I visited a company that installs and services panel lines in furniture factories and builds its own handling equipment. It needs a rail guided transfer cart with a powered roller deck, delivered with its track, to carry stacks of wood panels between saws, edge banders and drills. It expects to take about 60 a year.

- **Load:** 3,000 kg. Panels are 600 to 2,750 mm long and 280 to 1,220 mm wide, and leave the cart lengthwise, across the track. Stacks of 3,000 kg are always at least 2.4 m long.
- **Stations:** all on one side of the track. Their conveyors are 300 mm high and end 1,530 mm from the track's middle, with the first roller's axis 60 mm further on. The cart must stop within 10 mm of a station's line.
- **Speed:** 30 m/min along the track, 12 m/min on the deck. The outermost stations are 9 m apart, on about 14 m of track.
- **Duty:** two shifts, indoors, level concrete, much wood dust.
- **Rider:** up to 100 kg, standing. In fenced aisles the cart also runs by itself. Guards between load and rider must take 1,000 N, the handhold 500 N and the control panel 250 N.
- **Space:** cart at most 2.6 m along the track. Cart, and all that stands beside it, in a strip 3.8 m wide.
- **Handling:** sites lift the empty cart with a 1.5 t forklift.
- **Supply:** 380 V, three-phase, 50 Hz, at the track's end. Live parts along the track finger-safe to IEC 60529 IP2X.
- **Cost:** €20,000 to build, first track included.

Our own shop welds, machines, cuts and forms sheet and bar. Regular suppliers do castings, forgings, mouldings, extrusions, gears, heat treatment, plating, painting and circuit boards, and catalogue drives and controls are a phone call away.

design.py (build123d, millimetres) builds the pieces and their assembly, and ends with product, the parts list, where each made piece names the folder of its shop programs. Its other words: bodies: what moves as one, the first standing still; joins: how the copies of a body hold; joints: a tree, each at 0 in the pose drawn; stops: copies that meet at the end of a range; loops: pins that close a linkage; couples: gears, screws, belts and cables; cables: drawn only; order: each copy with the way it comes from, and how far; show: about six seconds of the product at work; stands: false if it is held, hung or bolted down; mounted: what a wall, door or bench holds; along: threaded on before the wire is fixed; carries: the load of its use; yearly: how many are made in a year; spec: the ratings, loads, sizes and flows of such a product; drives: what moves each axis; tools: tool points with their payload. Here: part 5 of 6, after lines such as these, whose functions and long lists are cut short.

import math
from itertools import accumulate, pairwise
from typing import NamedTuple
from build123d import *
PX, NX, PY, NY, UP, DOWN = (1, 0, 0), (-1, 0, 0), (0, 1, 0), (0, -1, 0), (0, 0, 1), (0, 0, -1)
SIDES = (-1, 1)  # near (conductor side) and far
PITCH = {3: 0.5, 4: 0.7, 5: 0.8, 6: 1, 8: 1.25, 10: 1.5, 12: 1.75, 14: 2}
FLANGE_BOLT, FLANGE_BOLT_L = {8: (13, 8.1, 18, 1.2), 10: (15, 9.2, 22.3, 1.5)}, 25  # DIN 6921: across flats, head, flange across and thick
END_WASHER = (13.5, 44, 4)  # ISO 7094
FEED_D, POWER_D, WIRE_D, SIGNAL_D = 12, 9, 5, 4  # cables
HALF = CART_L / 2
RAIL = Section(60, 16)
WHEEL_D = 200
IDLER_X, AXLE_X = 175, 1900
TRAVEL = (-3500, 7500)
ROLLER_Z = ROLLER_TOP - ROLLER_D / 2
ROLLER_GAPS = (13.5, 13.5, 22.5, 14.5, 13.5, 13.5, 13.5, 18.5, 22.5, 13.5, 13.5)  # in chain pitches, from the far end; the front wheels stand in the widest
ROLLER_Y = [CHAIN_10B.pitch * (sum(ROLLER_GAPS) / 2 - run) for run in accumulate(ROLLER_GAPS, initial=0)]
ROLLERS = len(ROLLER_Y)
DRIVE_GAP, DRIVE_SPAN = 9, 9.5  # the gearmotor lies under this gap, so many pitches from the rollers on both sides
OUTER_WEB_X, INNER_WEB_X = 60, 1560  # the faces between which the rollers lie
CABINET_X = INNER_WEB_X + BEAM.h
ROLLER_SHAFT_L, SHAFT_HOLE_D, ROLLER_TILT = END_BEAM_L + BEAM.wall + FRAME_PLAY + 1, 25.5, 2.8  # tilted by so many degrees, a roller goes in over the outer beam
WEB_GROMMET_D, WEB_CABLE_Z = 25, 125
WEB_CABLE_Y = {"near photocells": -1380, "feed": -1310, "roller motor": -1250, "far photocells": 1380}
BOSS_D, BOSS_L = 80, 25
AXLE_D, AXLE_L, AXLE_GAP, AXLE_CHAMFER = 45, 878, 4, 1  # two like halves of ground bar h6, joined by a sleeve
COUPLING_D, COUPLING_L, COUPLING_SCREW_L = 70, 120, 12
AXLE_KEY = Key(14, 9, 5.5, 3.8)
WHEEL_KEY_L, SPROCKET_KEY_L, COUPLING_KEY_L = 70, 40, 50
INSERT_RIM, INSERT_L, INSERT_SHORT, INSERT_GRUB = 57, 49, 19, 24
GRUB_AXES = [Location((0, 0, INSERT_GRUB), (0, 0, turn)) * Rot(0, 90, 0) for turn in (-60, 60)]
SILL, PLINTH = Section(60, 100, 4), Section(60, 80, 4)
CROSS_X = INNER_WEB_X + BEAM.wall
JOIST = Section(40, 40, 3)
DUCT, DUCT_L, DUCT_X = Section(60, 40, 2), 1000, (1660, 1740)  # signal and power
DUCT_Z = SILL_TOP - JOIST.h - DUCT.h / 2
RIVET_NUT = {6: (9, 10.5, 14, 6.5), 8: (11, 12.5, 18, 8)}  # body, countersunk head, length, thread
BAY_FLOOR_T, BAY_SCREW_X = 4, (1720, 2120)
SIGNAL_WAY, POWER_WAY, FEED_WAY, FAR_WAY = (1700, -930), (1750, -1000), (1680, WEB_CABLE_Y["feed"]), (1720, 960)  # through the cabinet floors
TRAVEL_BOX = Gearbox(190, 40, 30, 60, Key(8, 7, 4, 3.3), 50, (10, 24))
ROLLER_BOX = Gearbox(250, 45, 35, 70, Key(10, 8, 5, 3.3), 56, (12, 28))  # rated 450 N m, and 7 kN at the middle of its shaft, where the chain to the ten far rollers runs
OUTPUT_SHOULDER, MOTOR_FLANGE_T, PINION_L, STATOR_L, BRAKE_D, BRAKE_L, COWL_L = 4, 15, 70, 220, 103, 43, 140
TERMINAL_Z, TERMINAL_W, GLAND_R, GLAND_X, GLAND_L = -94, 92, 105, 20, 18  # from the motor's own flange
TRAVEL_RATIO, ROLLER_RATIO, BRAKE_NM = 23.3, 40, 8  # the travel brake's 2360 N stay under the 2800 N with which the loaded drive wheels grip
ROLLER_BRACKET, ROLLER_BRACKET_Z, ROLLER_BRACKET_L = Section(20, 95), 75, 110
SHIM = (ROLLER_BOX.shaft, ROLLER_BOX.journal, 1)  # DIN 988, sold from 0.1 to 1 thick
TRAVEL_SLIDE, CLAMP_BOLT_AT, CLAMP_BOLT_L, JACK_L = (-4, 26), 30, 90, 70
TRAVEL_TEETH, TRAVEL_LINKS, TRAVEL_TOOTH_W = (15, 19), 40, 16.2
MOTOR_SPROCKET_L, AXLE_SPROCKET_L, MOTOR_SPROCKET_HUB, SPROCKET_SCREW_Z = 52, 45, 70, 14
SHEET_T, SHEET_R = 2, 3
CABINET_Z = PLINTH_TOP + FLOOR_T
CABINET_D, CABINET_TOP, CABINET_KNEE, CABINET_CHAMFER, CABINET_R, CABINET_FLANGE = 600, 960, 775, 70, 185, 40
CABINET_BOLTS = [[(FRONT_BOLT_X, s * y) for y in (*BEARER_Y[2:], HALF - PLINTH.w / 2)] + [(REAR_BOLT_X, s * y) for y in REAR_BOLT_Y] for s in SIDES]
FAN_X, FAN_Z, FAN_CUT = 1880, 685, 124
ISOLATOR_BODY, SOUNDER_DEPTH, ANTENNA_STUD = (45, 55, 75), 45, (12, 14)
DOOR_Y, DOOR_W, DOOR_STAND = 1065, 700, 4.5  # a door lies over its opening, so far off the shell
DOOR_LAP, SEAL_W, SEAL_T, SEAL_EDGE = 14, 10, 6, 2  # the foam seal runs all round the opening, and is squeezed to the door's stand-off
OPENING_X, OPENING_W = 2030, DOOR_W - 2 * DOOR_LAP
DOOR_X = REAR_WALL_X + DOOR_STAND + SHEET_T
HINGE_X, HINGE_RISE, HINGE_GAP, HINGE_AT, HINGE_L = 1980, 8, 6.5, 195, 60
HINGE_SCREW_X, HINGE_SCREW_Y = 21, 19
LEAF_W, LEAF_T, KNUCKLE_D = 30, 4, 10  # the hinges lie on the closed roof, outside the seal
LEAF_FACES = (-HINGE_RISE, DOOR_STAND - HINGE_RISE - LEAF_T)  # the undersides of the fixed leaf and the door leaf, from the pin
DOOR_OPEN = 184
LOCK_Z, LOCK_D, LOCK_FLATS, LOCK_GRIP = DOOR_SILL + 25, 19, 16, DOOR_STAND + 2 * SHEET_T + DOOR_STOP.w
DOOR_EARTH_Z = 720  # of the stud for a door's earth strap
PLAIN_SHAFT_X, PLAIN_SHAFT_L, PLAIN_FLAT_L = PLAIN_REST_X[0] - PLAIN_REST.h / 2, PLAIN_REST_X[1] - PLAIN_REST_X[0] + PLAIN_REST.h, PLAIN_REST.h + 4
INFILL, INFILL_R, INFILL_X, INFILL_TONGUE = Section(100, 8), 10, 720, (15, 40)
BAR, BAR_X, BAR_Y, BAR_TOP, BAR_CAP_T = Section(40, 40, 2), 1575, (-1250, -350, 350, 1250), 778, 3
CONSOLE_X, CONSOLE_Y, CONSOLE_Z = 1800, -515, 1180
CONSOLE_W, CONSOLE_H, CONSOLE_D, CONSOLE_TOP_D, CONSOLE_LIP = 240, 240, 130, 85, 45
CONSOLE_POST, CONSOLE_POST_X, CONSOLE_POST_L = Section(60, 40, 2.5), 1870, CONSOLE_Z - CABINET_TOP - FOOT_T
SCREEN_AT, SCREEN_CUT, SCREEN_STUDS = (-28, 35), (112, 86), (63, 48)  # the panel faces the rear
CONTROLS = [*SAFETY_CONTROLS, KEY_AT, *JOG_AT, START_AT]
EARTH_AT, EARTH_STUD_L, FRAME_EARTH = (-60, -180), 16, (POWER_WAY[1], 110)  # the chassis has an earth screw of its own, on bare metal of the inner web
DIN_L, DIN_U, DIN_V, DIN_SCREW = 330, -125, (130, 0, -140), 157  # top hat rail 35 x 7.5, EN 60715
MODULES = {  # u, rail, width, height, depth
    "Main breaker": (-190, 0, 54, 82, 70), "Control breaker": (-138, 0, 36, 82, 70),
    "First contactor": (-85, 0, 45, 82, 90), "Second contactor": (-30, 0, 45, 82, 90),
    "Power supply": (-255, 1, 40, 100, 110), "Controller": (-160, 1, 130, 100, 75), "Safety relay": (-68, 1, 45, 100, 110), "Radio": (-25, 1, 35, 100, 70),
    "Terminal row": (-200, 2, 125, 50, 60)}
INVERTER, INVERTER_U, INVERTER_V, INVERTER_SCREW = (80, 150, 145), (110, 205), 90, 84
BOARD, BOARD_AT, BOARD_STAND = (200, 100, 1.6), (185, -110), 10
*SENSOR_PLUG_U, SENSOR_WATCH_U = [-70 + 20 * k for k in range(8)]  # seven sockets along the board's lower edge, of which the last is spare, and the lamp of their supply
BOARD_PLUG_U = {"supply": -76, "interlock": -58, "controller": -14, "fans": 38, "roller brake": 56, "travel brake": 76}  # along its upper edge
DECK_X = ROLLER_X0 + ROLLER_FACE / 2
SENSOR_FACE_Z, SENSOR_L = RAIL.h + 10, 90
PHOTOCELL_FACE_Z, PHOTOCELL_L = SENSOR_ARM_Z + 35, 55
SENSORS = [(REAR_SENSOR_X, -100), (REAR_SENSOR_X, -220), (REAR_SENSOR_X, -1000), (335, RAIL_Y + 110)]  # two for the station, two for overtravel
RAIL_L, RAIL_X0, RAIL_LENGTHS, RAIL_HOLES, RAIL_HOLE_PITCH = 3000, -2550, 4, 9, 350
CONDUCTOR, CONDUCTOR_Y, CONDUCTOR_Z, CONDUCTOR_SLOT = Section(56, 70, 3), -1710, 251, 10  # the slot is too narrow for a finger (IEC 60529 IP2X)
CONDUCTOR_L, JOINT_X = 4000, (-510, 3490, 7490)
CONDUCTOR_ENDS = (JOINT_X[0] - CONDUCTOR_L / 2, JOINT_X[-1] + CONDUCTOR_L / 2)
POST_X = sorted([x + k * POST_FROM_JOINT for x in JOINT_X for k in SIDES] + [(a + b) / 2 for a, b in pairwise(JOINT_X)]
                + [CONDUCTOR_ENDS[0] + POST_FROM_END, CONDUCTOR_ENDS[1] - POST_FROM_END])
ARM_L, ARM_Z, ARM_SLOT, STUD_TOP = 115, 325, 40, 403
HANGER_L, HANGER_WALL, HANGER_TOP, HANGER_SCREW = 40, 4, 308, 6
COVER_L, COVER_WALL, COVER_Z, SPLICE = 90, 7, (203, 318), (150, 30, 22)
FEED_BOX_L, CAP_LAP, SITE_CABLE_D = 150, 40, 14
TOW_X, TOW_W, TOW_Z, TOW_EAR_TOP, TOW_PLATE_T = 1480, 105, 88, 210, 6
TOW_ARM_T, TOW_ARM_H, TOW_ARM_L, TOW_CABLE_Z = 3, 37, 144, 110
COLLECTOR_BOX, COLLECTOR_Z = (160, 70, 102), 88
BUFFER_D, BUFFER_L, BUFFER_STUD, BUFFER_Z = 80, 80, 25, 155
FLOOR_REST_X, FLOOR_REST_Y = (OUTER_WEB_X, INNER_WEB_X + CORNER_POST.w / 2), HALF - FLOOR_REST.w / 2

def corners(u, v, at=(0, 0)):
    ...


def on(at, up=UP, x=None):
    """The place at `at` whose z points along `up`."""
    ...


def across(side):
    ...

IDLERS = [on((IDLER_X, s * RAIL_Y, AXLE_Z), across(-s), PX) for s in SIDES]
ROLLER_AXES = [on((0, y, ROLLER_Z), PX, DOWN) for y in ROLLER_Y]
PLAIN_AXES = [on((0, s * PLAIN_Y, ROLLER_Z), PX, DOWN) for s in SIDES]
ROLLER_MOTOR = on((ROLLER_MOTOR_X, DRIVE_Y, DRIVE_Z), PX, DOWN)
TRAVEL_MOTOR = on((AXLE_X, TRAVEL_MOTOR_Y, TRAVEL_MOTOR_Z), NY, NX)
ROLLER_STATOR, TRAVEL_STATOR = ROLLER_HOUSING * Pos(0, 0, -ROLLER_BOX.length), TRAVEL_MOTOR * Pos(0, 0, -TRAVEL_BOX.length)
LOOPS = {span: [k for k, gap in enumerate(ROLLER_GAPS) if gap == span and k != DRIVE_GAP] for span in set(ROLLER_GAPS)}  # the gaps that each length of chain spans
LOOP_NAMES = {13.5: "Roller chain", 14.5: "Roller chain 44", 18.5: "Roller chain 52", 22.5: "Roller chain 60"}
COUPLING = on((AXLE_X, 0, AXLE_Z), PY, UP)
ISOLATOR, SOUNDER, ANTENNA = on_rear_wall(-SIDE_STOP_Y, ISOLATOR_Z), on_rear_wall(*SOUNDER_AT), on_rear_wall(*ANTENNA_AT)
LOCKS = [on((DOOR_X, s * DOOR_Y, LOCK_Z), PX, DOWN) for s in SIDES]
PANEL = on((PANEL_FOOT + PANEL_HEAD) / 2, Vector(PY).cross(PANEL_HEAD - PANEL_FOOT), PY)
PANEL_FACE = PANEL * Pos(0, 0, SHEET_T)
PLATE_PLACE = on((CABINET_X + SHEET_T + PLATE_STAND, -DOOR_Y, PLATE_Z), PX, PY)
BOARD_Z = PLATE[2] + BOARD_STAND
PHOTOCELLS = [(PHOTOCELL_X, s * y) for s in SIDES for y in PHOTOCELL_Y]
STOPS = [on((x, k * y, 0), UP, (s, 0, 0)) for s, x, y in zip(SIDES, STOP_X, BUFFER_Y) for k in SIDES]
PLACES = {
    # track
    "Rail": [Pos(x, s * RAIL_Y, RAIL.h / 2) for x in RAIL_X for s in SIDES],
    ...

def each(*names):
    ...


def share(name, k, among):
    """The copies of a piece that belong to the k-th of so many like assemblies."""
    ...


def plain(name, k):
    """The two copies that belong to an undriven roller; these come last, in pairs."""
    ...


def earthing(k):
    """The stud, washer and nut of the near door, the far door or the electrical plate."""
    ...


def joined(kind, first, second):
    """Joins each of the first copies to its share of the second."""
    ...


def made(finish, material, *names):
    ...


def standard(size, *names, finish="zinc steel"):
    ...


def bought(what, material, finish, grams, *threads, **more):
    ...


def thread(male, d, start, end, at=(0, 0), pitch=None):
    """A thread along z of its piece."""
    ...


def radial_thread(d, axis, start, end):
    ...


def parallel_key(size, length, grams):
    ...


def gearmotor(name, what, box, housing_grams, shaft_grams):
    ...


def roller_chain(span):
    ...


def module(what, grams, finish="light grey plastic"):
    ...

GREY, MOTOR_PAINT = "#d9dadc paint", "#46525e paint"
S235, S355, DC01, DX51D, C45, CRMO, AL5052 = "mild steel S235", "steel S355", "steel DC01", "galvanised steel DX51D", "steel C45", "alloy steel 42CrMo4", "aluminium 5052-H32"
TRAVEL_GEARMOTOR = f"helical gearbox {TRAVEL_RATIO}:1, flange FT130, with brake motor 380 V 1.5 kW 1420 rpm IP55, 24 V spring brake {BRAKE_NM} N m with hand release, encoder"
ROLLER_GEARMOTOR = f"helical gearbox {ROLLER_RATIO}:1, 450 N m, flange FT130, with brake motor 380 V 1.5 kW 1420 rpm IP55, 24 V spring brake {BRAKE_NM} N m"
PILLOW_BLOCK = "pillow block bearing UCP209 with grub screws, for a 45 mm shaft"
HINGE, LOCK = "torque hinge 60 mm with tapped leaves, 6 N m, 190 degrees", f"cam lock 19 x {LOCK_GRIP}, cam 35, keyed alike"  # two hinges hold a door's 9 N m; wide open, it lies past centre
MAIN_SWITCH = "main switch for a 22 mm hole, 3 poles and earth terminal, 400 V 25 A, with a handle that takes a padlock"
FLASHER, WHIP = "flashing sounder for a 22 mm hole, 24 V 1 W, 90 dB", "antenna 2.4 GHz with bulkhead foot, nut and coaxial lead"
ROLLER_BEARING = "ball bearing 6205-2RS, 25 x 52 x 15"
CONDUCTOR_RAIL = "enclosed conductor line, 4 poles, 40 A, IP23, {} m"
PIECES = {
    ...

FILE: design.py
    **made("steel", S235, "Flag", "Pin spacer", "Inner wheel spacer", "Outer wheel spacer"),
    **made("zinc steel", S235, "Keeper", "Motor plate", "Travel motor plate", "Nut bar"),
    **made(MOTOR_PAINT, S235, "Motor cover"),
    **made("chrome", S235, "Roller tube", "Plain roller tube", "Roller hub", "Drive hub"),
    **made("steel", C45, "Roller shaft", "Plain roller shaft", "Wheel pin", "Drive axle", "Axle coupling"),
    **made("blackened steel", C45, "Sprocket head", "Drive sprocket"),
    **made("steel", CRMO, "Idler wheel", "Drive wheel"),
    **made("zinc steel", DX51D, "Electrical plate"),
    **made("green", "FR4", "Interface board"),
    **standard("ISO7380 M8x16", "Bar screw, thread lock", finish="blackened steel"),
    **standard("ISO7380 M8x35", "Plain shaft screw, thread lock"),
    **standard("ISO7380 M6x20", "Floor screw, thread lock", finish="blackened steel"),
    **standard("ISO7380 M6x16", "Foot screw, thread lock", finish="blackened steel"),
    **standard("ISO7380 M6x12", "Wall screw, thread lock", "Guard screw, thread lock"),
    **standard("ISO7380 M5x6", "Hinge screw, thread lock", "Door screw, thread lock", finish="blackened steel"),
    **standard("ISO7380 M4x8", "Panel screw", "Fan screw", "Plate screw"),
    **standard("ISO7380 M3x6", "Board screw"),
    **standard("ISO4762 M6x16", "Head screw, thread lock", finish="blackened steel"),
    **standard("ISO4762 M12x25", "Shaft screw, thread lock"),
    **standard("ISO4017 M6x8", "Earth screw"),
    **standard("ISO4017 M8x16", "Keeper screw, thread lock", "Plate bolt, thread lock"),
    **standard(f"ISO4017 M10x{CLAMP_BOLT_L}", "Clamp bolt, thread lock"),
    **standard("ISO4017 M12x30", "End bolt, thread lock"),
    **standard(f"ISO4017 M12x{JACK_L}", "Jack screw"),
    **standard("ISO4017 M14x40", "Pillow block bolt, thread lock"),
    **standard("ISO4026 M10x16", "Hub set screw, thread lock", finish="blackened steel"),
    **standard(f"ISO4026 M10x{COUPLING_SCREW_L}", "Coupling screw, thread lock", finish="blackened steel"),
    **standard("ISO4026 M8x8", "Grub screw", finish="blackened steel"),
    **standard("ISO4032 M4", "Screen nut"),
    **standard("ISO4032 M6", "Earth nut"),
    **standard("ISO4032 M8", "Lower hanger nut", "Upper hanger nut"),
    **standard("ISO4032 M10", "Tow nut", finish="steel"),  # unplated, and welded in: no spanner reaches them under the rollers
    **standard("ISO4032 M12", "Jack lock nut"),
    **standard("ISO7089 M6", "Earth washer"),
    **standard("ISO7089 M10", "Clamp washer"),
    **standard("ISO7089 M14", "Pillow block washer"),
    **standard(f"STUD M6x{EARTH_STUD_L}", "Earth stud"),
    **standard("CLINCH M6", "Wall clinch nut"),
    **{name: bought(f"hex flange bolt M{d} x {FLANGE_BOLT_L}, class 8.8, zinc plated, DIN 6921", "steel, class 8.8", "zinc steel", grams, thread(True, d, -2 * PITCH[d], -FLANGE_BOLT_L))
       for d, grams, names in ((8, 18.7, ("Cabinet bolt, thread lock", "Motor bolt, thread lock", "Cover bolt, thread lock")), (10, 30.1, ("Bracket bolt, thread lock", "Tow bolt, thread lock")))
       for name in names},
    **{name: bought(f"blind rivet nut M{d}, small countersunk head, for a {wall} mm wall", S235, "zinc steel", grams, thread(False, d, RIVET_NUT[d][3] - RIVET_NUT[d][2], -RIVET_NUT[d][2]))
       for name, d, wall, grams in (("Joist rivet nut", 6, JOIST.wall, 3), ("Cabinet rivet nut", 8, PLINTH.wall, 6))},
    **dict.fromkeys(("Roller bearing outer ring", "Head bearing outer ring"), bought(ROLLER_BEARING, "bearing steel 100Cr6", "bright steel", 88)),
    **dict.fromkeys(("Roller bearing inner ring", "Head bearing inner ring"), bought(ROLLER_BEARING, "bearing steel 100Cr6", "bright steel", 40)),
    "Wheel bearing outer ring": bought("ball bearing 6208-2RS, 40 x 80 x 18", "bearing steel 100Cr6", "bright steel", 250),
    "Wheel bearing inner ring": bought("ball bearing 6208-2RS, 40 x 80 x 18", "bearing steel 100Cr6", "bright steel", 120),
    "Circlip": bought("bore circlip DIN 472 80 x 2.5, groove 83.5 x 2.65", "spring steel", "blackened steel", 24, flexible=True),
    "Shaft circlip": bought("shaft circlip DIN 471 25 x 1.2", "spring steel", "blackened steel", 1.8, flexible=True),
    "Wheel key": parallel_key(AXLE_KEY, WHEEL_KEY_L, 66),
    "Sprocket key": parallel_key(AXLE_KEY, SPROCKET_KEY_L, 37),
    "Coupling key": parallel_key(AXLE_KEY, COUPLING_KEY_L, 47),
    "Travel output key": parallel_key(TRAVEL_BOX.key, TRAVEL_BOX.key_l, 21),
    "Conveying output key": parallel_key(ROLLER_BOX.key, ROLLER_BOX.key_l, 34),
    "Shim ring": bought("shim ring {} x {} x {}, steel, DIN 988".format(*SHIM), DC01, "steel", 4.9),
    "End washer": bought("shaft end washer {} x {} x {}".format(*END_WASHER), S235, "zinc steel", 43),
    "Pillow block": bought(PILLOW_BLOCK, "cast iron", "green paint", 1890),
    "Pillow block inner ring": bought(PILLOW_BLOCK, "bearing steel 100Cr6", "bright steel", 306, *[radial_thread(8, axis, INSERT_RIM / 2, AXLE_D / 2) for axis in GRUB_AXES]),
    "Axle sprocket": bought("sprocket 16B-1, 19 teeth, bore 45, keyway 14", C45, "blackened steel", 2700, radial_thread(10, on((0, 0, SPROCKET_SCREW_Z), PY), BOSS_D / 2, AXLE_D / 2)),
    "Motor sprocket": bought("sprocket 16B-1, 15 teeth, bore 30, keyway 8", C45, "blackened steel", 2100,
                             radial_thread(10, on((0, 0, SPROCKET_SCREW_Z), PY), MOTOR_SPROCKET_HUB / 2, TRAVEL_BOX.shaft / 2)),
    "Travel chain": bought(f"roller chain 16B-1, loop of {TRAVEL_LINKS} links with connecting link", "steel", "grey steel", 2750),
    **{name: roller_chain(span) for span, name in LOOP_NAMES.items()},
    "Drive chain": roller_chain(DRIVE_SPAN),
    **gearmotor("Travel", TRAVEL_GEARMOTOR, TRAVEL_BOX, 14000, 4200),
    "Travel encoder": bought(TRAVEL_GEARMOTOR, "aluminium A380", "black paint", 300),
    **gearmotor("Conveying", ROLLER_GEARMOTOR, ROLLER_BOX, 18500, 5600),
    "Buffer": bought("crane buffer 80 x 80 with M12 stud", "rubber", "black rubber", 450, thread(True, 12, 0, -BUFFER_STUD)),
    "Conductor": bought(CONDUCTOR_RAIL.format(4), "PVC", "#d0d1d3 plastic", 3700),
    "Copper strips": bought(CONDUCTOR_RAIL.format(4), "copper", "copper", 3400),
    "Short conductor": bought(CONDUCTOR_RAIL.format(2), "PVC", "#d0d1d3 plastic", 1850),
    "Short copper strips": bought(CONDUCTOR_RAIL.format(2), "copper", "copper", 1700),
    "Hanger": bought("hanger clip for conductor line, M8 stud", S235, "zinc steel", 300, thread(True, 8, HANGER_TOP - CONDUCTOR_Z, STUD_TOP - CONDUCTOR_Z)),
    "Joint cover": bought("clip-on joint cover with splices for conductor line", "PVC", "#d0d1d3 plastic", 350),
    "Conductor cap": bought("clip-on end cap for conductor line", "PVC", "#d0d1d3 plastic", 150),
    "Feed box": bought("clip-on end feed box for conductor line, 380 V 40 A", "PVC", "#d0d1d3 plastic", 700),
    "Collector": bought("current collector trolley with running wheels and terminal box, 4 carbon brushes, 380 V 25 A", "PA6", "#c4c5c7 plastic", 900),
    "Filter fan": bought("filter fan 24 V 5 W, 60 m3/h, for a 124 mm cut-out", "ABS V0", "black plastic", 450),
    "Exit filter": bought("exit filter with vent grille, for a 124 mm cut-out", "ABS V0", "black plastic", 150),
    "Door seal": bought(f"self-adhesive foam sealing strip, {SEAL_W} wide and {SEAL_T} thick, laid as a frame", "foam", "black rubber", 20),
    **{name: bought(HINGE, S235, GREY, 70, *[thread(False, 5, low, low + LEAF_T, (s * HINGE_SCREW_X, k * HINGE_SCREW_Y)) for k in SIDES])
       for name, s, low in zip(("Fixed hinge leaf", "Door hinge leaf"), SIDES, LEAF_FACES)},
    "Lock barrel": bought(LOCK, "zinc", "chrome", 18, thread(True, LOCK_D, 0, -16, pitch=1)),
    "Lock plug": bought(LOCK, "zinc", "chrome", 14, thread(False, 4, -LOCK_GRIP, 3.5 - LOCK_GRIP)),
    "Lock cam": bought(LOCK, S235, "zinc steel", 18, thread(True, 4, -LOCK_GRIP, 3 - LOCK_GRIP)),
    "Lock nut": bought(LOCK, S235, "zinc steel", 3, thread(False, LOCK_D, 0, 3, pitch=1)),
    "Touch screen": bought("touch screen 4.3 inch, 24 V 5 W", "ABS V0", "dark grey plastic", 350, *[thread(True, 4, 0, -10, at) for at in corners(*SCREEN_STUDS)]),
    **{name: bought(what, "PA6", finish, 30, thread(True, 22, 0, -13, pitch=1.5)) for name, what, finish in (
        ("Emergency stop button", "emergency stop button 22 mm, 40 mm head, twist release", "red plastic"), ("Key switch", "key selector switch 22 mm, manual and automatic", "black plastic"),
        ("Jog lever", "joystick switch 22 mm, two ways, spring return", "black plastic"), ("Push button", "push button 22 mm, flush", "green plastic"),
        ("Reset button", "push button 22 mm, flush, blue", "blue plastic"), ("Override key switch", "key selector switch 22 mm, spring return, with a key of its own", "black plastic"))},
    "Contact block": bought("two contact blocks on a fixing ring for 22 mm controls, 240 V 3 A", "PA6", "grey plastic", 32, thread(False, 22, -SHEET_T, -14, pitch=1.5)),
    "Top hat rail": bought(f"top hat rail 35 x 7.5 x {DIN_L}, EN 60715", DX51D, "zinc steel", 110),
    "Isolator": bought(MAIN_SWITCH, "PA6 V0", "grey plastic", 180, thread(False, 22, -SHEET_T, -14, pitch=1.5)),
    "Isolator handle": bought(MAIN_SWITCH, "PA6", "red plastic", 50, thread(True, 22, 0, -13, pitch=1.5)),
    "Sounder": bought(FLASHER, "PC", "orange plastic", 30, thread(True, 22, 0, -13, pitch=1.5)),
    "Sounder nut": bought(FLASHER, "PA6", "black plastic", 2, thread(False, 22, 0, 6, pitch=1.5)),
    "Antenna": bought(WHIP, "TPE", "black plastic", 35, thread(True, ANTENNA_STUD[0], 0, -ANTENNA_STUD[1], pitch=1)),
    "Antenna nut": bought(WHIP, "brass", "nickel", 4, thread(False, ANTENNA_STUD[0], 0, 4, pitch=1)),
    "Main breaker": module("circuit breaker, 3 poles, 400 V C16", 350),
    "Control breaker": module("circuit breaker, 2 poles, 400 V C2", 230),
    **dict.fromkeys(("First contactor", "Second contactor"), module("contactor, 3 poles and mirror contact, 400 V 18 A, coil 24 V with varistor", 480, "dark grey plastic")),
    "Power supply": module("power supply 380 V to 24 V 5 A", 650, "aluminium"),
    "Controller": module("programmable controller 24 V 10 W, 24 inputs, 16 outputs", 480, "dark grey plastic"),
    "Safety relay": module("configurable safety relay with eight two-channel inputs, monitored reset, contactor feedback, timed override, four contacts and four safe outputs, 24 V 8 W",
                           350, "yellow plastic"),
    "Radio": module("radio modem 24 V 3 W", 200),
    "Terminal row": module("row of terminals, 400 V 32 A, with earth terminals", 300),
    "Inverter": bought("frequency inverter 380 V 1.5 kW, 4.1 A, 6.2 A peak, with heat sink, fan, safe torque off, torque limit, stall trip and limit inputs", "PC-ABS V0", "dark grey plastic", 1400),
    "Braking resistor": bought("braking resistor 250 ohm 150 W, aluminium case, with thermal cut-out", "aluminium 6063-T6", "aluminium", 260),
    "Board standoff": bought("brass board standoff M3 x 10 with a 6 mm stud", "brass", "brass", 2.2, thread(True, 3, 0, -6), thread(False, 3, BOARD_STAND, BOARD_STAND - 6)),
    "Floor grommet": bought("rubber grommet for a 40 mm hole, 40 x 32, 3 mm panel", "rubber", "black rubber", 9, flexible=True),
    **dict.fromkeys(("Web grommet", "Console grommet"), bought("rubber grommet for a 25 mm hole, 25 x 20, 6 mm panel", "rubber", "black rubber", 5, flexible=True)),
    "Cable gland": bought("nylon cable gland M20 x 1.5 with locknut", "PA6", "light grey plastic", 13, thread(True, 20, 0, -9, pitch=1.5)),
    "Gland nut": bought("nylon cable gland M20 x 1.5 with locknut", "PA6", "light grey plastic", 2, thread(False, 20, 0, 6, pitch=1.5)),
    "Photocell": bought("diffuse photocell sensor M18 x 1, 24 V PNP, on while it sees nothing, 300 mm, class 1 laser with a 2 mm spot", "brass", "nickel", 60, thread(True, 18, 0, -PHOTOCELL_L, pitch=1)),
    **dict.fromkeys(("Upper photocell nut", "Lower photocell nut"), bought("thin nut M18 x 1", "brass", "nickel", 8, thread(False, 18, 0, 4, pitch=1))),
    "Station sensor": bought("inductive sensor M30 x 1.5, 24 V, PNP normally open, on over steel, 15 mm", "brass", "nickel", 190, thread(True, 30, 0, -SENSOR_L, pitch=1.5)),
    "Inductive sensor": bought("fail-safe inductive sensor M30 x 1.5, 24 V, two PNP outputs that open over steel, 15 mm", "brass", "nickel", 190, thread(True, 30, 0, -SENSOR_L, pitch=1.5)),
    **dict.fromkeys(("Upper sensor nut", "Lower sensor nut"), bought("thin nut M30 x 1.5", "brass", "nickel", 17, thread(False, 30, 0, 5, pitch=1.5))),
}

# ---- Bodies and joints
ENDS = ("near", "far")
TRACK = each(*list(PLACES)[:list(PLACES).index("Outer beam")])
MOVING = {
    "axle": each("Drive axle", "Axle coupling", "Coupling key", "Coupling screw, thread lock", "Drive wheel", "Inner wheel spacer", "Outer wheel spacer", "Wheel key", "Sprocket key",
                 "Pillow block inner ring", "Grub screw", "Axle sprocket") + each("Hub set screw, thread lock")[:3],
    "collector": each("Collector"),
    "travel output": each("Travel output shaft", "Travel output key", "Motor sprocket") + each("Hub set screw, thread lock")[3:],
    "travel rotor": each("Travel motor rotor"),
    "conveying": each("Conveying output shaft", "Conveying output key", "Shim ring", "Drive sprocket", "End washer", "End bolt, thread lock"),
    "conveying rotor": each("Conveying motor rotor"),
    **{f"{end} idler": [copy for name in ("Idler wheel", "Wheel bearing outer ring", "Circlip") for copy in share(name, k, 2)] for k, end in enumerate(ENDS)},
    **{f"roller {k + 1}": [copy for name in ("Roller tube", "Roller hub", "Drive hub", "Sprocket head", "Head screw, thread lock", "Roller bearing outer ring", "Head bearing outer ring")
                           for copy in share(name, k, ROLLERS)] for k in range(ROLLERS)},
    **{f"plain roller {k + 1}": [f"Plain roller tube-{k + 1}", *plain("Roller hub", k), *plain("Roller bearing outer ring", k)] for k in range(len(PLAIN_AXES))},
    **{f"{end} door": [copy for name in ("Door", "Door hinge leaf", "Door screw, thread lock", "Lock barrel", "Lock nut") for copy in share(name, k, 2)] + earthing(k)
       for k, end in enumerate(ENDS)},
    **{f"{end} lock": share("Lock plug", k, 2) + share("Lock cam", k, 2) for k, end in enumerate(ENDS)},
}
CART = [copy for copy in each(*PLACES) if copy not in TRACK and not any(copy in body for body in MOVING.values())]


def hinge(name, place, axis, base="cart", **more):
    return {"name": name, "type": "hinge", "on": base, "moves": name, "at": list(place.position), "axis": list(axis), **more}


def chain_couple(k):
    """The chain across gap k drives the roller that lies further from the gearmotor."""
    follower, driver = (k, k + 1) if k < DRIVE_GAP else (k + 1, k)
    loop = each(LOOP_NAMES[ROLLER_GAPS[k]])[LOOPS[ROLLER_GAPS[k]].index(k)]
    return {"follows": f"roller {follower + 1}", "drive": f"roller {driver + 1}", "between": [each("Sprocket head")[i] for i in (follower, driver)], "belt": loop, "ratio": 1}


JOINTS = [
    {"name": "travel", "type": "slide", "on": "track", "moves": "cart", "at": [AXLE_X, 0, RAIL.h], "axis": list(PX), "range": list(TRAVEL), "lifts_off": True},
    {"name": "collector", "type": "slide", "on": "track", "moves": "collector", "at": [TOW_X, CONDUCTOR_Y, CONDUCTOR_Z], "axis": list(PX), "range": list(TRAVEL)},
    hinge("axle", COUPLING, PY), hinge("travel output", TRAVEL_MOTOR, PY), hinge("travel rotor", TRAVEL_MOTOR, PY),
    hinge("conveying", ROLLER_MOTOR, PX), hinge("conveying rotor", ROLLER_MOTOR, PX),
    *[hinge(f"{end} idler", place, PY) for end, place in zip(ENDS, IDLERS)],
    *[hinge(f"roller {k + 1}", axis * Pos(0, 0, DECK_X), PX) for k, axis in enumerate(ROLLER_AXES)],
    *[hinge(f"plain roller {k + 1}", axis * Pos(0, 0, DECK_X), PX) for k, axis in enumerate(PLAIN_AXES)],  # turned by the stack alone
    *[hinge(f"{end} door", place, NY, range=[0, DOOR_OPEN], after={f"{end} lock": 90}, holds_by=[f"Door hinge leaf-{2 * k + 1}", f"Fixed hinge leaf-{2 * k + 1}"])
      for k, (end, place) in enumerate(zip(ENDS, PLACES["Door"]))],
    *[hinge(f"{end} lock", place, PX, f"{end} door", range=[0, 90], holds_by=[f"Lock plug-{k + 1}", f"Lock barrel-{k + 1}"]) for k, (end, place) in enumerate(zip(ENDS, LOCKS))],
]
ROLLING = math.degrees(2 / WHEEL_D)  # degrees about +y that a wheel turns for each mm along +x
# The motors drive through gearbox and chains, and the axle drives the cart; each train is listed from the axis that is controlled, back to its rotor
COUPLES = [
    {"follows": "axle", "drive": "travel", "between": ["Drive wheel-1", "Rail-3"], "friction": True, "ratio": ROLLING},
    *[{"follows": f"{end} idler", "drive": "travel", "between": [f"Idler wheel-{k + 1}", f"Rail-{k + 1}"], "friction": True, "ratio": ROLLING} for k, end in enumerate(ENDS)],
    {"follows": "travel output", "drive": "axle", "between": ["Motor sprocket-1", "Axle sprocket-1"], "belt": "Travel chain-1", "ratio": TRAVEL_TEETH[1] / TRAVEL_TEETH[0]},
    {"follows": "travel rotor", "drive": "travel output", "ratio": TRAVEL_RATIO, "between": ["Travel motor rotor-1", "Travel output shaft-1"], "unit": True},
    {"follows": "conveying rotor", "drive": "conveying", "ratio": ROLLER_RATIO, "between": ["Conveying motor rotor-1", "Conveying output shaft-1"], "unit": True},
    *[{"follows": f"roller {DRIVE_GAP + k}", "drive": "conveying", "between": [f"Sprocket head-{DRIVE_GAP + k}", "Drive sprocket-1"], "belt": f"Drive chain-{k}", "ratio": 1} for k in (1, 2)],
    *[chain_couple(k) for k in (*reversed(range(DRIVE_GAP)), *range(DRIVE_GAP + 1, ROLLERS - 1))],
]

# ---- Joins
END_BEAMS, PLINTHS, SHELLS = each("Near end beam", "Far end beam"), each("Near plinth", "Far plinth"), each("Near shell", "Far shell")
DOUBLERS = each("Near doubler", "Far doubler")
CABINET_BEARERS = ["Bearer-2", "Bearer-1", "Side plinth-1", *3 * PLINTHS[:1], "Bearer-3", "Bearer-4", "Side plinth-2", *3 * PLINTHS[1:]]  # under each cabinet bolt
CONDUCTORS = ["Short conductor-1", *each("Conductor"), "Short conductor-2"]
WELDS = [
    (each("Beam lip", "Corner stiffener", "Shaft rest", "Corner angle", "Wheel cheek", "Wheel lid") + END_BEAMS, each("Outer beam")),
    (each("Corner angle"), END_BEAMS), (each("Tow nut"), END_BEAMS[:1]), (each("Corner post"), END_BEAMS), (each("Sensor arm"), END_BEAMS),
    (each("Wheel cheek"), each("Wheel lid")), (each("Box tab"), each("Wheel lid")), (each("Wheel beam"), each("Wheel lid")),
    (each("Corner post", "Wheel beam", "Roller motor bracket", "Gusset", "Bearer", "Bay plate", "Joist"), each("Inner beam")), (each("Gusset"), each("Bearer")),
    (each("Bar rib", "Guard skirt", "Long guard tray") + ["Short guard tray-1"], each("Inner beam")), (["Long guard tray-1", "Short guard tray-1"], each("Guard skirt")),
    (each("Cover bearer"), END_BEAMS[:1]), (each("Cover bearer"), ["Wheel beam-1"]),
    (each("Plain roller rest"), each("Wheel beam")), (each("Floor rest"), each("Floor rest foot")),
    (each("Roller motor bracket"), ["Short guard tray-2"]), (each("Roller motor bracket"), ["Short guard tray-1", "Long guard tray-1"]),
    (each("Side sill"), each("Corner post")), (each("Side plinth"), each("Corner post")), (each("Side plinth"), each("Side sill")),
    (each("Side sill", "End cap", "Bay plate", "Joist") + PLINTHS + each("Sensor tab")[:3], each("Rear beam")),
    (each("Side plinth"), PLINTHS), (each("End cap"), PLINTHS), (each("Bearer"), PLINTHS), (each("Bay plate"), PLINTHS),
    (each("Bearing pad"), each("Bearer")), (each("Travel motor bracket"), ["Bearer-3"]), (["Sensor tab-4"], ["Wheel beam-2"]),
    *[(each("Joist"), [duct]) for duct in each("Cable duct")],
    (each("Roller hub")[:ROLLERS], each("Roller tube")), (each("Roller hub")[ROLLERS:], each("Plain roller tube")), (each("Drive hub"), each("Roller tube")),
    (each("Outer wall"), SHELLS), (each("Inner wall"), SHELLS), (each("Door stop"), SHELLS), (each("Plate boss"), SHELLS[:1]),
    (DOUBLERS, SHELLS), (DOUBLERS, each("Inner wall")), (each("Console doubler"), each("Console body")),
    (each("Tapped strip")[:8], [wall for pair in zip(each("Outer wall"), SHELLS) for wall in pair]), (each("Tapped strip")[8:], each("Console side")),
    (each("Bar foot"), each("Guard bar")), (each("Bar cap"), each("Guard bar")), (each("Stanchion"), each("Handrail")), (each("Stanchion foot"), each("Stanchion")),
    (each("Console foot", "Console body"), each("Console post")), (each("Console side"), each("Console body")),
    (each("Tow plate", "Tow fork"), each("Tow arm")), (each("Stop rib"), each("End stop")), (each("Buffer boss"), each("End stop")),
    *[(each(name), each("Post")) for name in ("Post foot", "Post cap", "Post arm")],
]

JOINS = [
    *[join for first, second in WELDS for join in joined("weld", first, second)],
    *joined("press", each("Roller bearing outer ring"), each("Roller hub")), *joined("press", each("Head bearing outer ring"), each("Sprocket head")),
    *joined("press", each("Wheel bearing outer ring"), each("Idler wheel")), *joined("glue", each("Door seal"), SHELLS),
    *joined("press", each("Earth stud"), each("Door", "Electrical plate")), *joined("press", each("Wall clinch nut"), each("Inner wall")),
    *joined("crimp", each("Cabinet rivet nut"), CABINET_BEARERS), *joined("crimp", each("Joist rivet nut"), each("Joist") * len(BAY_SCREW_X)),  # set with a rivet nut tool
    *[[f"{name}-1", f"Top hat rail-{rail + 1}", "clamp"] for name, (_, rail, *_) in MODULES.items()],  # a sprung foot grips the rail
    # Only the middle hanger clamps the conductor; in the others it slides as it warms
    *[[hanger, CONDUCTORS[sum(x > joint for joint in JOINT_X)], "clamp"] for hanger, x in zip(each("Hanger"), POST_X)],
    *[[cover, conductor, "clamp"] for cover, ends in zip(each("Joint cover"), pairwise(CONDUCTORS)) for conductor in ends],
    ["Conductor cap-1", CONDUCTORS[0], "clamp"], ["Feed box-1", CONDUCTORS[-1], "clamp"],  # covers, cap and feed box clip on
]


# ---- Order of assembly
def put(copies, way=None, travel=0, *then):
    """One step: the copies come from `way`, or by further moves from outside."""
    if then:
        return {"put": copies, "path": [[travel * v for v in way], *map(list, then)]}
    return {"put": copies, **({"from": list(way), "travel": travel} if way else {})}


def fit(copies, travel, sign=1):
    """Steps for screws, nuts and the like, which come along their own axes."""
    ways = {}
    for copy in copies:
        name, number = copy.rsplit("-", 1)
        ways.setdefault(tuple(round(sign * v, 4) for v in Plane(PLACES[name][int(number) - 1]).z_dir), []).append(copy)
    return [put(alike, way, travel) for way, alike in ways.items()]


def group(name, steps, *way):
    """Builds the steps aside, then puts them in as one."""
    return [{"group": name, "steps": steps}, put([f"@{name}"], *way)]


def unit(what):
    return each(*[name for name, piece in PIECES.items() if piece.get("bought") == what])


def chassis_steps():
    boxes = [step for k, end in enumerate(ENDS) for step in group(
        f"{end} wheel box", [put(share("Wheel lid", k, 2)), put(share("Wheel cheek", k, 2), NX, 250), put(share("Box tab", k, 2), UP, 50)], NX, 100)]
    return [
        put(each("Inner beam")), put(each("Bar rib"), PX, 80), put(each("Corner post"), UP, 250), put(END_BEAMS + each("Wheel beam", "Roller motor bracket"), NX, 200),
        put(each("Tow nut"), PY, 80, (0, 0, 250)), put(each("Long guard tray", "Short guard tray"), NX, 100), put(each("Guard skirt"), NX, 100, (0, 0, 250)), *boxes,
        put(each("Outer beam"), NX, 100), put(each("Shaft rest"), UP, 80), put(each("Plain roller rest"), UP, 120), put(each("Corner stiffener"), NX, 80), put(each("Beam lip"), NX, 50),
        put(each("Corner angle"), NX, 100), put(["Sensor arm-1", "Cover bearer-1"], PY, 70, (0, 0, 200)),
        put(each("Sensor arm")[1:], NY, 70, (0, 0, 200)), put(each("Gusset"), PX, 100), put(each("Bearer", "Bay plate", "Side sill"), PX, 100),
        put(each("Joist", "Side plinth"), PX, 700),
        put(each("Rear beam"), PX, 100), put(PLINTHS, PX, 100), *[put(share("End cap", k, 2), across(s), 30) for k, s in enumerate(SIDES)],
        put(each("Bearing pad", "Cable duct", "Sensor tab"), DOWN, 150), put(each("Travel motor bracket"), UP, 50), *fit(each("Cabinet rivet nut", "Joist rivet nut"), 30),
        *[put(copy, PX, 80, (0, 0, 250)) for copy in (each("Earth washer")[-1:], each("Earth screw"))]]


def idler_steps(k):
    out, inward = across(SIDES[k]), across(-SIDES[k])
    bearings = [[outer, inner] for outer, inner in zip(share("Wheel bearing outer ring", k, 2), share("Wheel bearing inner ring", k, 2))]
    spacers = share("Pin spacer", k, 2)
    wheel = [put(share("Idler wheel", k, 2)), put(share("Circlip", k, 2)[:1], out, 40), put(share("Circlip", k, 2)[1:], inward, 50), put(bearings[0], out, 40), put(bearings[1], inward, 50),
             put(spacers[:1], out, 20), put(spacers[1:], inward, 20)]
    return [*group(f"{ENDS[k]} idler", wheel, DOWN, 250), put(share("Wheel pin", k, 2), out, 200, (0, 0, -100)),
            put(share("Keeper", k, 2), PX, 15, (0, 0, -120)), *fit(share("Keeper screw, thread lock", k, 2), 25)]


def axle_steps():
    blocks = [[block, ring] for block, ring in zip(each("Pillow block"), each("Pillow block inner ring"))]
    halves = [step for k, (end, s) in enumerate(zip(ENDS, SIDES), 1) for step in group(f"{end} half axle", [put([f"Drive axle-{k}"]), put([f"Coupling key-{k}"], UP, 20)], across(s), 80)]
    shaft = [put(each("Axle coupling")), *halves, put(each("Sprocket key"), UP, 20), put(each("Axle sprocket"), PY, 400), put(blocks[1], NY, 300), put(blocks[2], PY, 300),
             *fit(each("Inner wheel spacer"), 250, -1), put(each("Wheel key"), UP, 20), *fit(each("Drive wheel"), 250, -1), *fit(each("Outer wheel spacer"), 100, -1),
             put(blocks[0], NY, 100), put(blocks[3], PY, 100),
             *fit(each("Hub set screw, thread lock")[:3] + each("Coupling screw, thread lock", "Grub screw"), 25)]
    return [*group("axle", shaft, DOWN, 200), *fit(each("Pillow block washer"), 20), *fit(each("Pillow block bolt, thread lock"), 60)]


def plated_motor(k, what, plate):
    return [put(unit(what)), *fit(each(plate), 150), *fit(share("Motor bolt, thread lock", k, 2), 30)]


def conveying_steps():
    gearmotor = [*plated_motor(0, ROLLER_GEARMOTOR, "Motor plate"), *[put([shim], PX, 80) for shim in each("Shim ring")], *fit(each("Conveying output key"), 20),
                 put(each("Drive sprocket"), PX, 80), *fit(each("End washer"), 30), *fit(each("End bolt, thread lock"), 50)]
    return [*group("conveying gearmotor", gearmotor, NX, ROLLER_BRACKET.h, (0, 0, 300)), *fit(each("Bracket bolt, thread lock"), 30),
            *[step for k in range(ROLLERS) for step in roller_steps(k)],
            *[step for k in range(len(PLAIN_AXES)) for step in plain_roller_steps(k)],
            *[{"put": [loop], "in_place": "opened"} for loop in each("Drive chain", *LOOP_NAMES.values())],
            put(each("Motor cover"), NX, INFILL_TONGUE[0], (0, 0, 200)), *fit(each("Cover bolt, thread lock"), 30)]


def travel_steps():
    gearmotor = [*plated_motor(1, TRAVEL_GEARMOTOR, "Travel motor plate"), *fit(each("Travel output key"), 20), put(each("Motor sprocket"), NY, 80),
                 *fit(each("Hub set screw, thread lock")[3:], 25)]
    jacks = [step for k in (1, 2) for step in group(f"jack screw {k}", [put([f"Jack screw-{k}"]), put([f"Jack lock nut-{k}"], DOWN, 50)], UP, 50)]
    return [*group("travel gearmotor", gearmotor, UP, 250), *jacks, put(each("Nut bar"), NY, 20), *fit(each("Clamp washer"), 20), *fit(each("Clamp bolt, thread lock"), CLAMP_BOLT_L + 10),
            {"put": each("Travel chain"), "in_place": "opened"}]


def roller_steps(k):
    def own(name):
        return share(name, k, ROLLERS)
    front, rear = (own(f"{name} bearing outer ring") + own(f"{name} bearing inner ring") for name in ("Roller", "Head"))
    roller = [put(own("Roller tube")), put(own("Roller hub"), NX, 50), put(own("Drive hub"), PX, 50), put(own("Sprocket head"), PX, 30), put(own("Head screw, thread lock"), PX, 100),
              put(front, NX, 50), put(rear, PX, 50), put(own("Roller shaft"), NX, ROLLER_SHAFT_L), put(own("Shaft circlip")[:1], NX, 30), put(own("Shaft circlip")[1:], PX, 30)]
    built, laid = group(f"roller {k + 1}", roller, (-1, 0, 0.05), 11, (0, 0, 150))
    swung = {"at": [CROSS_X, ROLLER_Y[k], ROLLER_Z - 4], "axis": list(PY), "angle": ROLLER_TILT}  # rear end into its hole first, then the front end is let down
    return [built, {**laid, "turn": swung}, *fit(own("Shaft screw, thread lock"), 80)]


def plain_roller_steps(k):
    """An undriven roller is let down onto its rests."""
    hubs, outer, inner, clips = (plain(name, k) for name in ("Roller hub", "Roller bearing outer ring", "Roller bearing inner ring", "Shaft circlip"))
    roller = [put([f"Plain roller tube-{k + 1}"]), put(hubs[:1], NX, 50), put(hubs[1:], PX, 50), put([outer[0], inner[0]], NX, 50), put([outer[1], inner[1]], PX, 50),
              put([f"Plain roller shaft-{k + 1}"], NX, PLAIN_SHAFT_L), put(clips[:1], NX, 50), put(clips[1:], PX, 50)]
    return [*group(f"plain roller {k + 1}", roller, UP, 250), *fit(share("Plain shaft screw, thread lock", k, 2), 80)]


def sensor_steps():
    """The photocells' nuts come from below, past the open side of their arm and the end beam's flange."""
    nuts = [put(share(f"{name} photocell nut", k, 2), way, 35, (-40 * s, -20 * s, 0), (0, 0, -200)) for name, way in (("Upper", UP), ("Lower", DOWN)) for k, s in enumerate(SIDES)]
    return [put(each("Photocell"), DOWN, 150), *nuts, put(each("Station sensor", "Inductive sensor"), DOWN, 100),
            *fit(each("Upper sensor nut", "Lower sensor nut"), 70), *fit(each("Web grommet"), 20), put(each("Near floor", "Far floor", "Bay floor"), UP, 250), *fit(each("Floor screw, thread lock"), 25),
            *fit(each("Floor grommet"), 20), *fit(each("Cable gland"), 20), *fit(each("Gland nut"), 20)]


def cabinet_steps(k):
    out, inward = across(SIDES[k]), across(-SIDES[k])
    hinges = [put([fixed, moving], UP, 20) for fixed, moving in zip(share("Fixed hinge leaf", k, 2), share("Door hinge leaf", k, 2))]
    outside = [f"Emergency stop button-{k + 2}", *([] if k else each("Isolator handle", "Sounder", "Antenna"))]
    inside = [f"Contact block-{len(CONTROLS) + k + 1}", *([] if k else each("Isolator", "Sounder nut", "Antenna nut"))]
    cabinet = [put([SHELLS[k]]), put([DOUBLERS[k]], inward, 300), *fit([] if k else each("Plate boss"), 20), put(share("Door stop", k, 2), NX, 50, (0, 0, -100)),
               put(share("Outer wall", k, 2), out, 30), put(share("Inner wall", k, 2), inward, 30), *fit(share("Wall clinch nut", k, 2) + ([] if k else ["Console grommet-1"]), 20),
               put(share("Tapped strip", 2 * k, 5), inward, 20, (0, 0, -550)), put(share("Tapped strip", 2 * k + 1, 5), NX, 60, (0, 0, -500)),
               put(share("Filter fan", k, 2), inward, 30, (0, 0, -500)), put(share("Exit filter", k, 2), NX, 60, (0, 0, -500)), *fit(share("Fan screw", k, 2), 70),
               *hinges, *fit(share("Hinge screw, thread lock", k, 2), 15), put(share("Door seal", k, 2), (0.7, 0, 0.7), 50), put(outside, PX, 60), put(inside, NX, 60)]
    through_door = [((math.copysign(60, FAN_X - x), 0, 0), (0, 0, 300), (0, SIDES[k] * DOOR_Y - y, 0), (CABINET_D, 0, 0)) for x, y in CABINET_BOLTS[k]]
    return [*group(f"{ENDS[k]} cabinet", cabinet, UP, 300), *[put([bolt], UP, 30, *way) for bolt, way in zip(share("Cabinet bolt, thread lock", k, 2), through_door)]]


def earth_steps(k):
    stud, washer, nut = earthing(k)
    return [*fit([stud], 30, -1), *fit([washer], 20), *fit([nut], 20)]


def plate_steps():
    plate = [put(each("Electrical plate")), *earth_steps(2),
             put(each("Top hat rail", "Inverter", "Braking resistor"), PX, 30), *fit(each("Plate screw"), 15),
             *[put(each(name), NY, DIN_L + 60) for name in sorted(MODULES, key=lambda name: -MODULES[name][0])],
             *fit(each("Board standoff"), 20), put(each("Interface board"), PX, 30), *fit(each("Board screw"), 15)]
    return [*group("electrical plate", plate, PX, 650), *fit(each("Plate bolt, thread lock"), 650)]


def door_steps(k):
    door = [put(share("Door", k, 2)), *earth_steps(k), put(share("Lock barrel", k, 2) + share("Lock plug", k, 2), PX, 30), put(share("Lock nut", k, 2), NX, 30),
            put(share("Lock cam", k, 2), NX, 20)]
    return [*group(f"{ENDS[k]} door", door, UP, 30, (300, 0, 0)), *fit(share("Door screw, thread lock", k, 2), 15)]


def console_steps():
    normal = tuple(round(v, 4) for v in Plane(PANEL).z_dir)
    handrail = [put(each("Handrail")), put(each("Stanchion"), DOWN, 30), put(each("Stanchion foot"), DOWN, 30)]
    console = [put(each("Console body")), put(each("Console doubler"), PY, CONSOLE_W), *[put(share("Console side", k, 2), across(s), 20) for k, s in enumerate(SIDES)],
               put(share("Tapped strip", 4, 5), normal, 40), put(each("Console post"), DOWN, 30), put(each("Console foot"), DOWN, 30), *fit(["Console grommet-2"], 20)]
    panel = [put(each("Console panel")), put(["Emergency stop button-1", *each("Touch screen", "Key switch", "Override key switch", "Jog lever", "Push button", "Reset button")], normal, 50),
             *fit(each("Screen nut"), 15), *fit(each("Contact block")[:len(CONTROLS)], 20, -1)]
    return [put(each("Low wall"), UP, 800), *fit(each("Wall screw, thread lock"), 20), *group("handrail", handrail, PX, 50, (0, 0, 300)), *fit(each("Foot screw, thread lock")[:4] + each("Foot screw, thread lock")[8:], 20),
            *group("console", console, UP, 200), *fit(each("Foot screw, thread lock")[4:8], 20), *group("panel", panel, normal, 80), *fit(each("Panel screw"), 15)]


def guard_steps():
    bars = [step for k in range(len(BAR_Y)) for step in group(
        f"guard bar {k + 1}", [put([f"Guard bar-{k + 1}"]), put([f"Bar foot-{k + 1}"], DOWN, 20), put([f"Bar cap-{k + 1}"], UP, 20)], UP, 700)]
    return [*bars, *fit(each("Bar screw, thread lock"), 25), put(each("Chain guard"), UP, 700), *fit(each("Guard screw, thread lock"), 20)]


def post_steps(k):
    def own(name):
        return share(name, k, len(POST_X))
    post = [put(own("Post")), put(own("Post foot"), DOWN, 20), put(own("Post cap"), UP, 20), put(own("Post arm"), PY, 20),
            *group(f"hanger {k + 1}", [put(own("Hanger")), put(own("Lower hanger nut"), UP, 100)], DOWN, 90), put(own("Upper hanger nut"), UP, 90)]
    return group(f"post {k + 1}", post, UP, 100)


def track_steps():
    stops = [step for k in range(len(STOPS)) for step in group(f"end stop {k + 1}", [
        put([f"End stop-{k + 1}"]), put([f"Stop rib-{k + 1}"], UP, 200), *fit([f"Buffer boss-{k + 1}"], 20), *fit([f"Buffer-{k + 1}"], 40)], UP, 100)]
    rests = [step for k in range(1, len(FLOOR_REST_X) + 1) for step in group(f"floor rest {k}", [put([f"Floor rest foot-{k}"]), put([f"Floor rest-{k}"], UP, 50)], UP, 100)]
    strips = ["Short copper strips-1", *each("Copper strips"), "Short copper strips-2"]
    line = [put([CONDUCTORS[0], strips[0]], NX, CONDUCTOR_L)]
    for cover, conductor, strip, x in zip(each("Joint cover"), CONDUCTORS[1:], strips[1:], JOINT_X):
        line += [put([cover], PX, COVER_L, (0, 0, 200)), put([conductor, strip], PX, CONDUCTOR_ENDS[1] - x)]
    return [put(["Rail-1"]), put(["Rail-2"], UP, 50), *[put(share("Rail", k, RAIL_LENGTHS), UP, 50) for k in range(1, RAIL_LENGTHS)], put(each("End rail", "Flag"), UP, 50),
            *stops, *rests, *[step for k in range(len(POST_X)) for step in post_steps(k)], *line, put(each("Feed box"), PX, 60),
            put(each("Collector"), NX, TOW_X - CONDUCTOR_ENDS[0] + 150), put(each("Conductor cap"), NX, 60)]


CART_STEPS = [
    *chassis_steps(), *idler_steps(0), *idler_steps(1), *axle_steps(), *conveying_steps(), *sensor_steps(), *travel_steps(),
    *cabinet_steps(0), *cabinet_steps(1), *plate_steps(), *console_steps(), *door_steps(0), *door_steps(1), *guard_steps()]
ORDER = [
    *track_steps(), *group("cart", CART_STEPS, UP, 500),
    *group("tow arm", [put(each("Tow plate")), put(each("Tow arm"), NY, 20), put(each("Tow fork"), UP, 20)], NY, 5, (0, 0, -50), (400, 0, 0), (0, -600, 0)),
    *fit(each("Tow bolt, thread lock"), 30)]


# ---- Cables
def lead(d, finish, *way, body="cart"):
    """A cable along straight runs, with its corners bent to three and a half diameters."""
    points = [Vector(p) for p in way]
    runs = [(b - a).normalized() for a, b in pairwise(points)]
    through = [(points[0], runs[0])]
    for corner, (into, out) in zip(points[1:], pairwise(runs)):
        reach = 3.5 * d * math.tan(math.radians(into.get_angle(out)) / 2)
        through += [(corner - into * reach, into), (corner + out * reach, out)]
    through.append((points[-1], runs[-1]))
    return {"d": d, "finish": finish, "through": [[body, [round(v, 1) for v in at], [round(v, 3) for v in run]] for at, run in through]}


def on_plate(*points):
    return [(PLATE_PLACE * Pos(*point)).position for point in points]


def terminal(name, side, shift, w, run):
    """The way out of a module's upper (1) or lower (-1) terminals, w in front of the plate, to the level of a run."""
    u, rail, _, height, _ = MODULES[name]
    return on_plate((u + shift, DIN_V[rail] + side * height / 2, w), (u + shift, run, w))


def inverter_terminal(k, shift, w, run):
    return on_plate((INVERTER_U[k] + shift, INVERTER_V - INVERTER[1] / 2, w), (INVERTER_U[k] + shift, run, w))


def board_terminal(u, side, run):
    w = BOARD_Z + BOARD[2] + 3
    return on_plate((BOARD_AT[0] + u, BOARD_AT[1] + side * BOARD[1] / 2, w), (BOARD_AT[0] + u, run, w))


def wire(finish, start, end, *between, d=WIRE_D):
    return lead(d, finish, *start, *on_plate(*between), *end[::-1])


def signal_way(k, *heights):
    """Eleven leads pass the floor's grommet in a ring."""
    at = Vector(SIGNAL_WAY) + Vector(11, 0).rotate(Axis.Z, k * 360 / 11)
    return [(at.X, at.Y, z) for z in heights]


def along_signal_duct(k, lane, y, z):
    """From the grommet of the near cabinet to y on the far side."""
    x = DUCT_X[0] + 8 * lane
    return [*signal_way(k, OVER_FLOOR, DUCT_Z), (x, -DUCT_L / 2 - 200, DUCT_Z), (x, DUCT_L / 2 + 60, DUCT_Z), (x, y, z)]


def along_power_duct(shift):
    """From the near cabinet under the operator's floor to a gland of the travel motor."""
    x, far, gland = POWER_WAY[0] + shift, FAR_WAY[0] + shift, (TRAVEL_STATOR * Pos(math.copysign(GLAND_X, shift), -GLAND_R, GLAND_Z)).position
    ahead = gland.Y - 80 + 2 * shift
    return [(x, POWER_WAY[1] + 7, OVER_FLOOR), (x, POWER_WAY[1] + 7, DUCT_Z), (x, DUCT_L / 2 + 60, DUCT_Z), (far, FAR_WAY[1] - 5, DUCT_Z), (far, FAR_WAY[1] - 5, gland.Z),
            (far, ahead, gland.Z), (gland.X, ahead, gland.Z), gland]


def to_conveying_motor(shift, rise):
    x, y, z, gland = POWER_WAY[0] + shift, WEB_CABLE_Y["roller motor"], WEB_CABLE_Z + rise, (ROLLER_STATOR * Pos(-math.copysign(GLAND_X, rise), -GLAND_R, GLAND_Z)).position
    return [(x, POWER_WAY[1] - 7, OVER_FLOOR), (x, POWER_WAY[1] - 7, z), (x, y, z), (gland.X + 190, y, z), gland + Vector(60, 0, 0), gland]


def out_of_board(plug, run, w):
    """From an upper terminal of the board, forward and down in front of it."""
    u = BOARD_AT[0] + BOARD_PLUG_U[plug]
    return [*board_terminal(BOARD_PLUG_U[plug], 1, run), *on_plate((u, run, w), (u, UNDER_PLATE, w))]


def down_from_relay(k):
    """From a lower terminal of the safety relay to the foot of the plate."""
    run, u = LOW_RUN - 20 - 6 * k, 92 - 8 * k
    return [*terminal("Safety relay", -1, 18 - 6 * k, 47, run), *on_plate((u, run, 47), (u, UNDER_PLATE, 47))]


def sensor_lead(k, *way):
    """The last two sensors watch the overtravel, and go straight to the safety relay."""
    return lead(SIGNAL_D, SIGNAL, *(board_terminal(SENSOR_PLUG_U[k], -1, UNDER_PLATE - 15) if k < 6 else down_from_relay(k - 6)), *way)


def photocell_lead(k):
    (x, y), far, lane = PHOTOCELLS[k], k // 2, k % 2 - 1
    web, low = WEB_CABLE_Y["far photocells" if far else "near photocells"] + 5 * lane, PHOTOCELL_FACE_Z - PHOTOCELL_L - 35 - 10 * lane
    near = [*signal_way(k, OVER_FLOOR, 170 + 8 * lane), (signal_way(k, 0)[0][0], web, 170 + 8 * lane), (CABINET_X, web, WEB_CABLE_Z)]
    return sensor_lead(k, *(along_signal_duct(k, lane - 1, web, WEB_CABLE_Z) if far else near), (INNER_WEB_X - 60, web, WEB_CABLE_Z), (INNER_WEB_X - 200, web, low),
                       (x, web, low), (x, y, low), (x, y, PHOTOCELL_FACE_Z - PHOTOCELL_L))


def rear_sensor_lead(k, z):
    (x, y), way = SENSORS[k], signal_way(4 + k, OVER_FLOOR, z)
    return sensor_lead(4 + k, *way, (x, way[0][1], z), (x, y, z), (x, y, SENSOR_FACE_Z + SENSOR_L))


def front_sensor_lead():
    (x, y), web = SENSORS[3], WEB_CABLE_Y["far photocells"] + 5
    return sensor_lead(7, *along_signal_duct(7, 0, web, WEB_CABLE_Z), (x + 200, web, WEB_CABLE_Z), (x, web, DUCT_Z), (x, y, DUCT_Z), (x, y, SENSOR_FACE_Z + SENSOR_L))


def console_lead(k, start, at, depth):
    """Up the console's post to the back of a control."""
    out, way = start[-1] + Vector(120, 0, 0), Vector(CONSOLE_POST_X, CONSOLE_Y) + Vector(7, 0).rotate(Axis.Z, k * 360 / (len(CONTROLS) + 1))
    high = CABINET_TOP - 60 - 5 * k
    return lead(SIGNAL_D, SIGNAL, *start, out, (out.X, out.Y, high), *[(way.X, way.Y, z) for z in (high, CONSOLE_Z + 20)], *[(PANEL_FACE * Pos(*at, -depth - back)).position for back in (20, 0)])


def into_far_cabinet(k, lane, z):
    x, y = FAR_WAY[0] + 6 * lane - 9, FAR_WAY[1] + 8
    return [*along_signal_duct(k, lane, y, DUCT_Z), (x, y, DUCT_Z), (x, y, z)]


def to_fan(side):
    x, y = FAN_X - (FAN_CUT - 1) / 2, side * (HALF - 40)
    return [(x - 20, y, FAN_Z), (x, y, FAN_Z)]


def to_rear_wall(start, place, depth, lift=0):
    """Forward from the plate, along the cabinet above the plate's top edge, and to the back of what sits in the rear wall."""
    end, x, high = (place * Pos(0, 0, -depth)).position, CABINET_X + 170 + lift, CABINET_KNEE + 25 + lift
    return [*start, (x, start[-1].Y, start[-1].Z), (x, start[-1].Y, high), (x, end.Y, high), (end.X - 50, end.Y, high), end - Vector(50, 0, 0), end]


def under_isolator(shift, z):
    """From a lower terminal of the isolator, down and forward along the cabinet's outer wall."""
    top = (ISOLATOR * Pos(shift, -ISOLATOR_BODY[1] / 2, 25 - ISOLATOR_BODY[2])).position
    return [top, (top.X, top.Y, z), (CABINET_X + 180, top.Y, z)]


def feed_lead():
    """From the collector's box, in a slack bow along the tow arm, to the isolator."""
    box, low = CONDUCTOR_Y + COLLECTOR_BOX[1] / 2, CABINET_Z + 72
    cable = lead(FEED_D, MAINS, *[(TOW_X + x, box + y, TOW_CABLE_Z) for x, y in ((0, 0), (0, 25), (32, 80), (0, 135))], (TOW_X, 80 - HALF, TOW_CABLE_Z),
                 (TOW_X, FEED_WAY[1], WEB_CABLE_Z), (*FEED_WAY, WEB_CABLE_Z), (*FEED_WAY, low), *under_isolator(-12, low)[::-1])
    cable["through"][0][0] = "collector"
    return cable


def door_strap(k, *end):
    """From a door's stud up its inside, in a slack bow along the hinge to the roof, and down the cabinet's outer wall."""
    s, rear, down = SIDES[k], DOOR_X - 7, CABINET_X + 100
    y, side, top = s * (DOOR_Y - HINGE_AT), s * (HALF - PLINTH.w / 2), CABINET_TOP - 7
    on_door = lead(SIGNAL_D, EARTHED, (rear, s * DOOR_Y, DOOR_EARTH_Z + 5), (rear, s * DOOR_Y, CABINET_KNEE + 10), (rear - 55, y, top - 53), (OPENING_X + 20, y, top + 2),
                   (OPENING_X + 20, y + 15 * s, top - 13), body=f"{ENDS[k]} door")
    turn = s * (DOOR_Y + HINGE_AT - 40)
    in_cabinet = lead(SIGNAL_D, EARTHED, (OPENING_X - 20, turn - 15 * s, top - 18), (OPENING_X - 20, turn, top - 3), (down, turn, top - 20), (down, side, top - 20), (down, side, end[0][2]), *end)
    return {**on_door, "through": on_door["through"] + in_cabinet["through"]}


MAINS, DIRECT, SIGNAL, EARTHED = "black rubber", "blue plastic", "grey plastic", "green plastic"
TOP_RUN, MID_RUN, LOW_RUN, INVERTER_RUN, BOARD_RUN, UNDER_PLATE = 195, 69.5, -80, -12, -34, -185  # levels of the wires on the plate
OVER_FLOOR, GLAND_Z = CABINET_Z + 40, TERMINAL_Z + TERMINAL_W / 2 + GLAND_L
CONTACTOR_LEADS = ((DIRECT, 62), (SIGNAL, 70))  # to the coil, and back from the mirror contact
FEED_END, ENCODER_END = CONDUCTOR_ENDS[1] + FEED_BOX_L, (TRAVEL_STATOR * Pos(0, 0, 2 - STATOR_L - COWL_L)).position
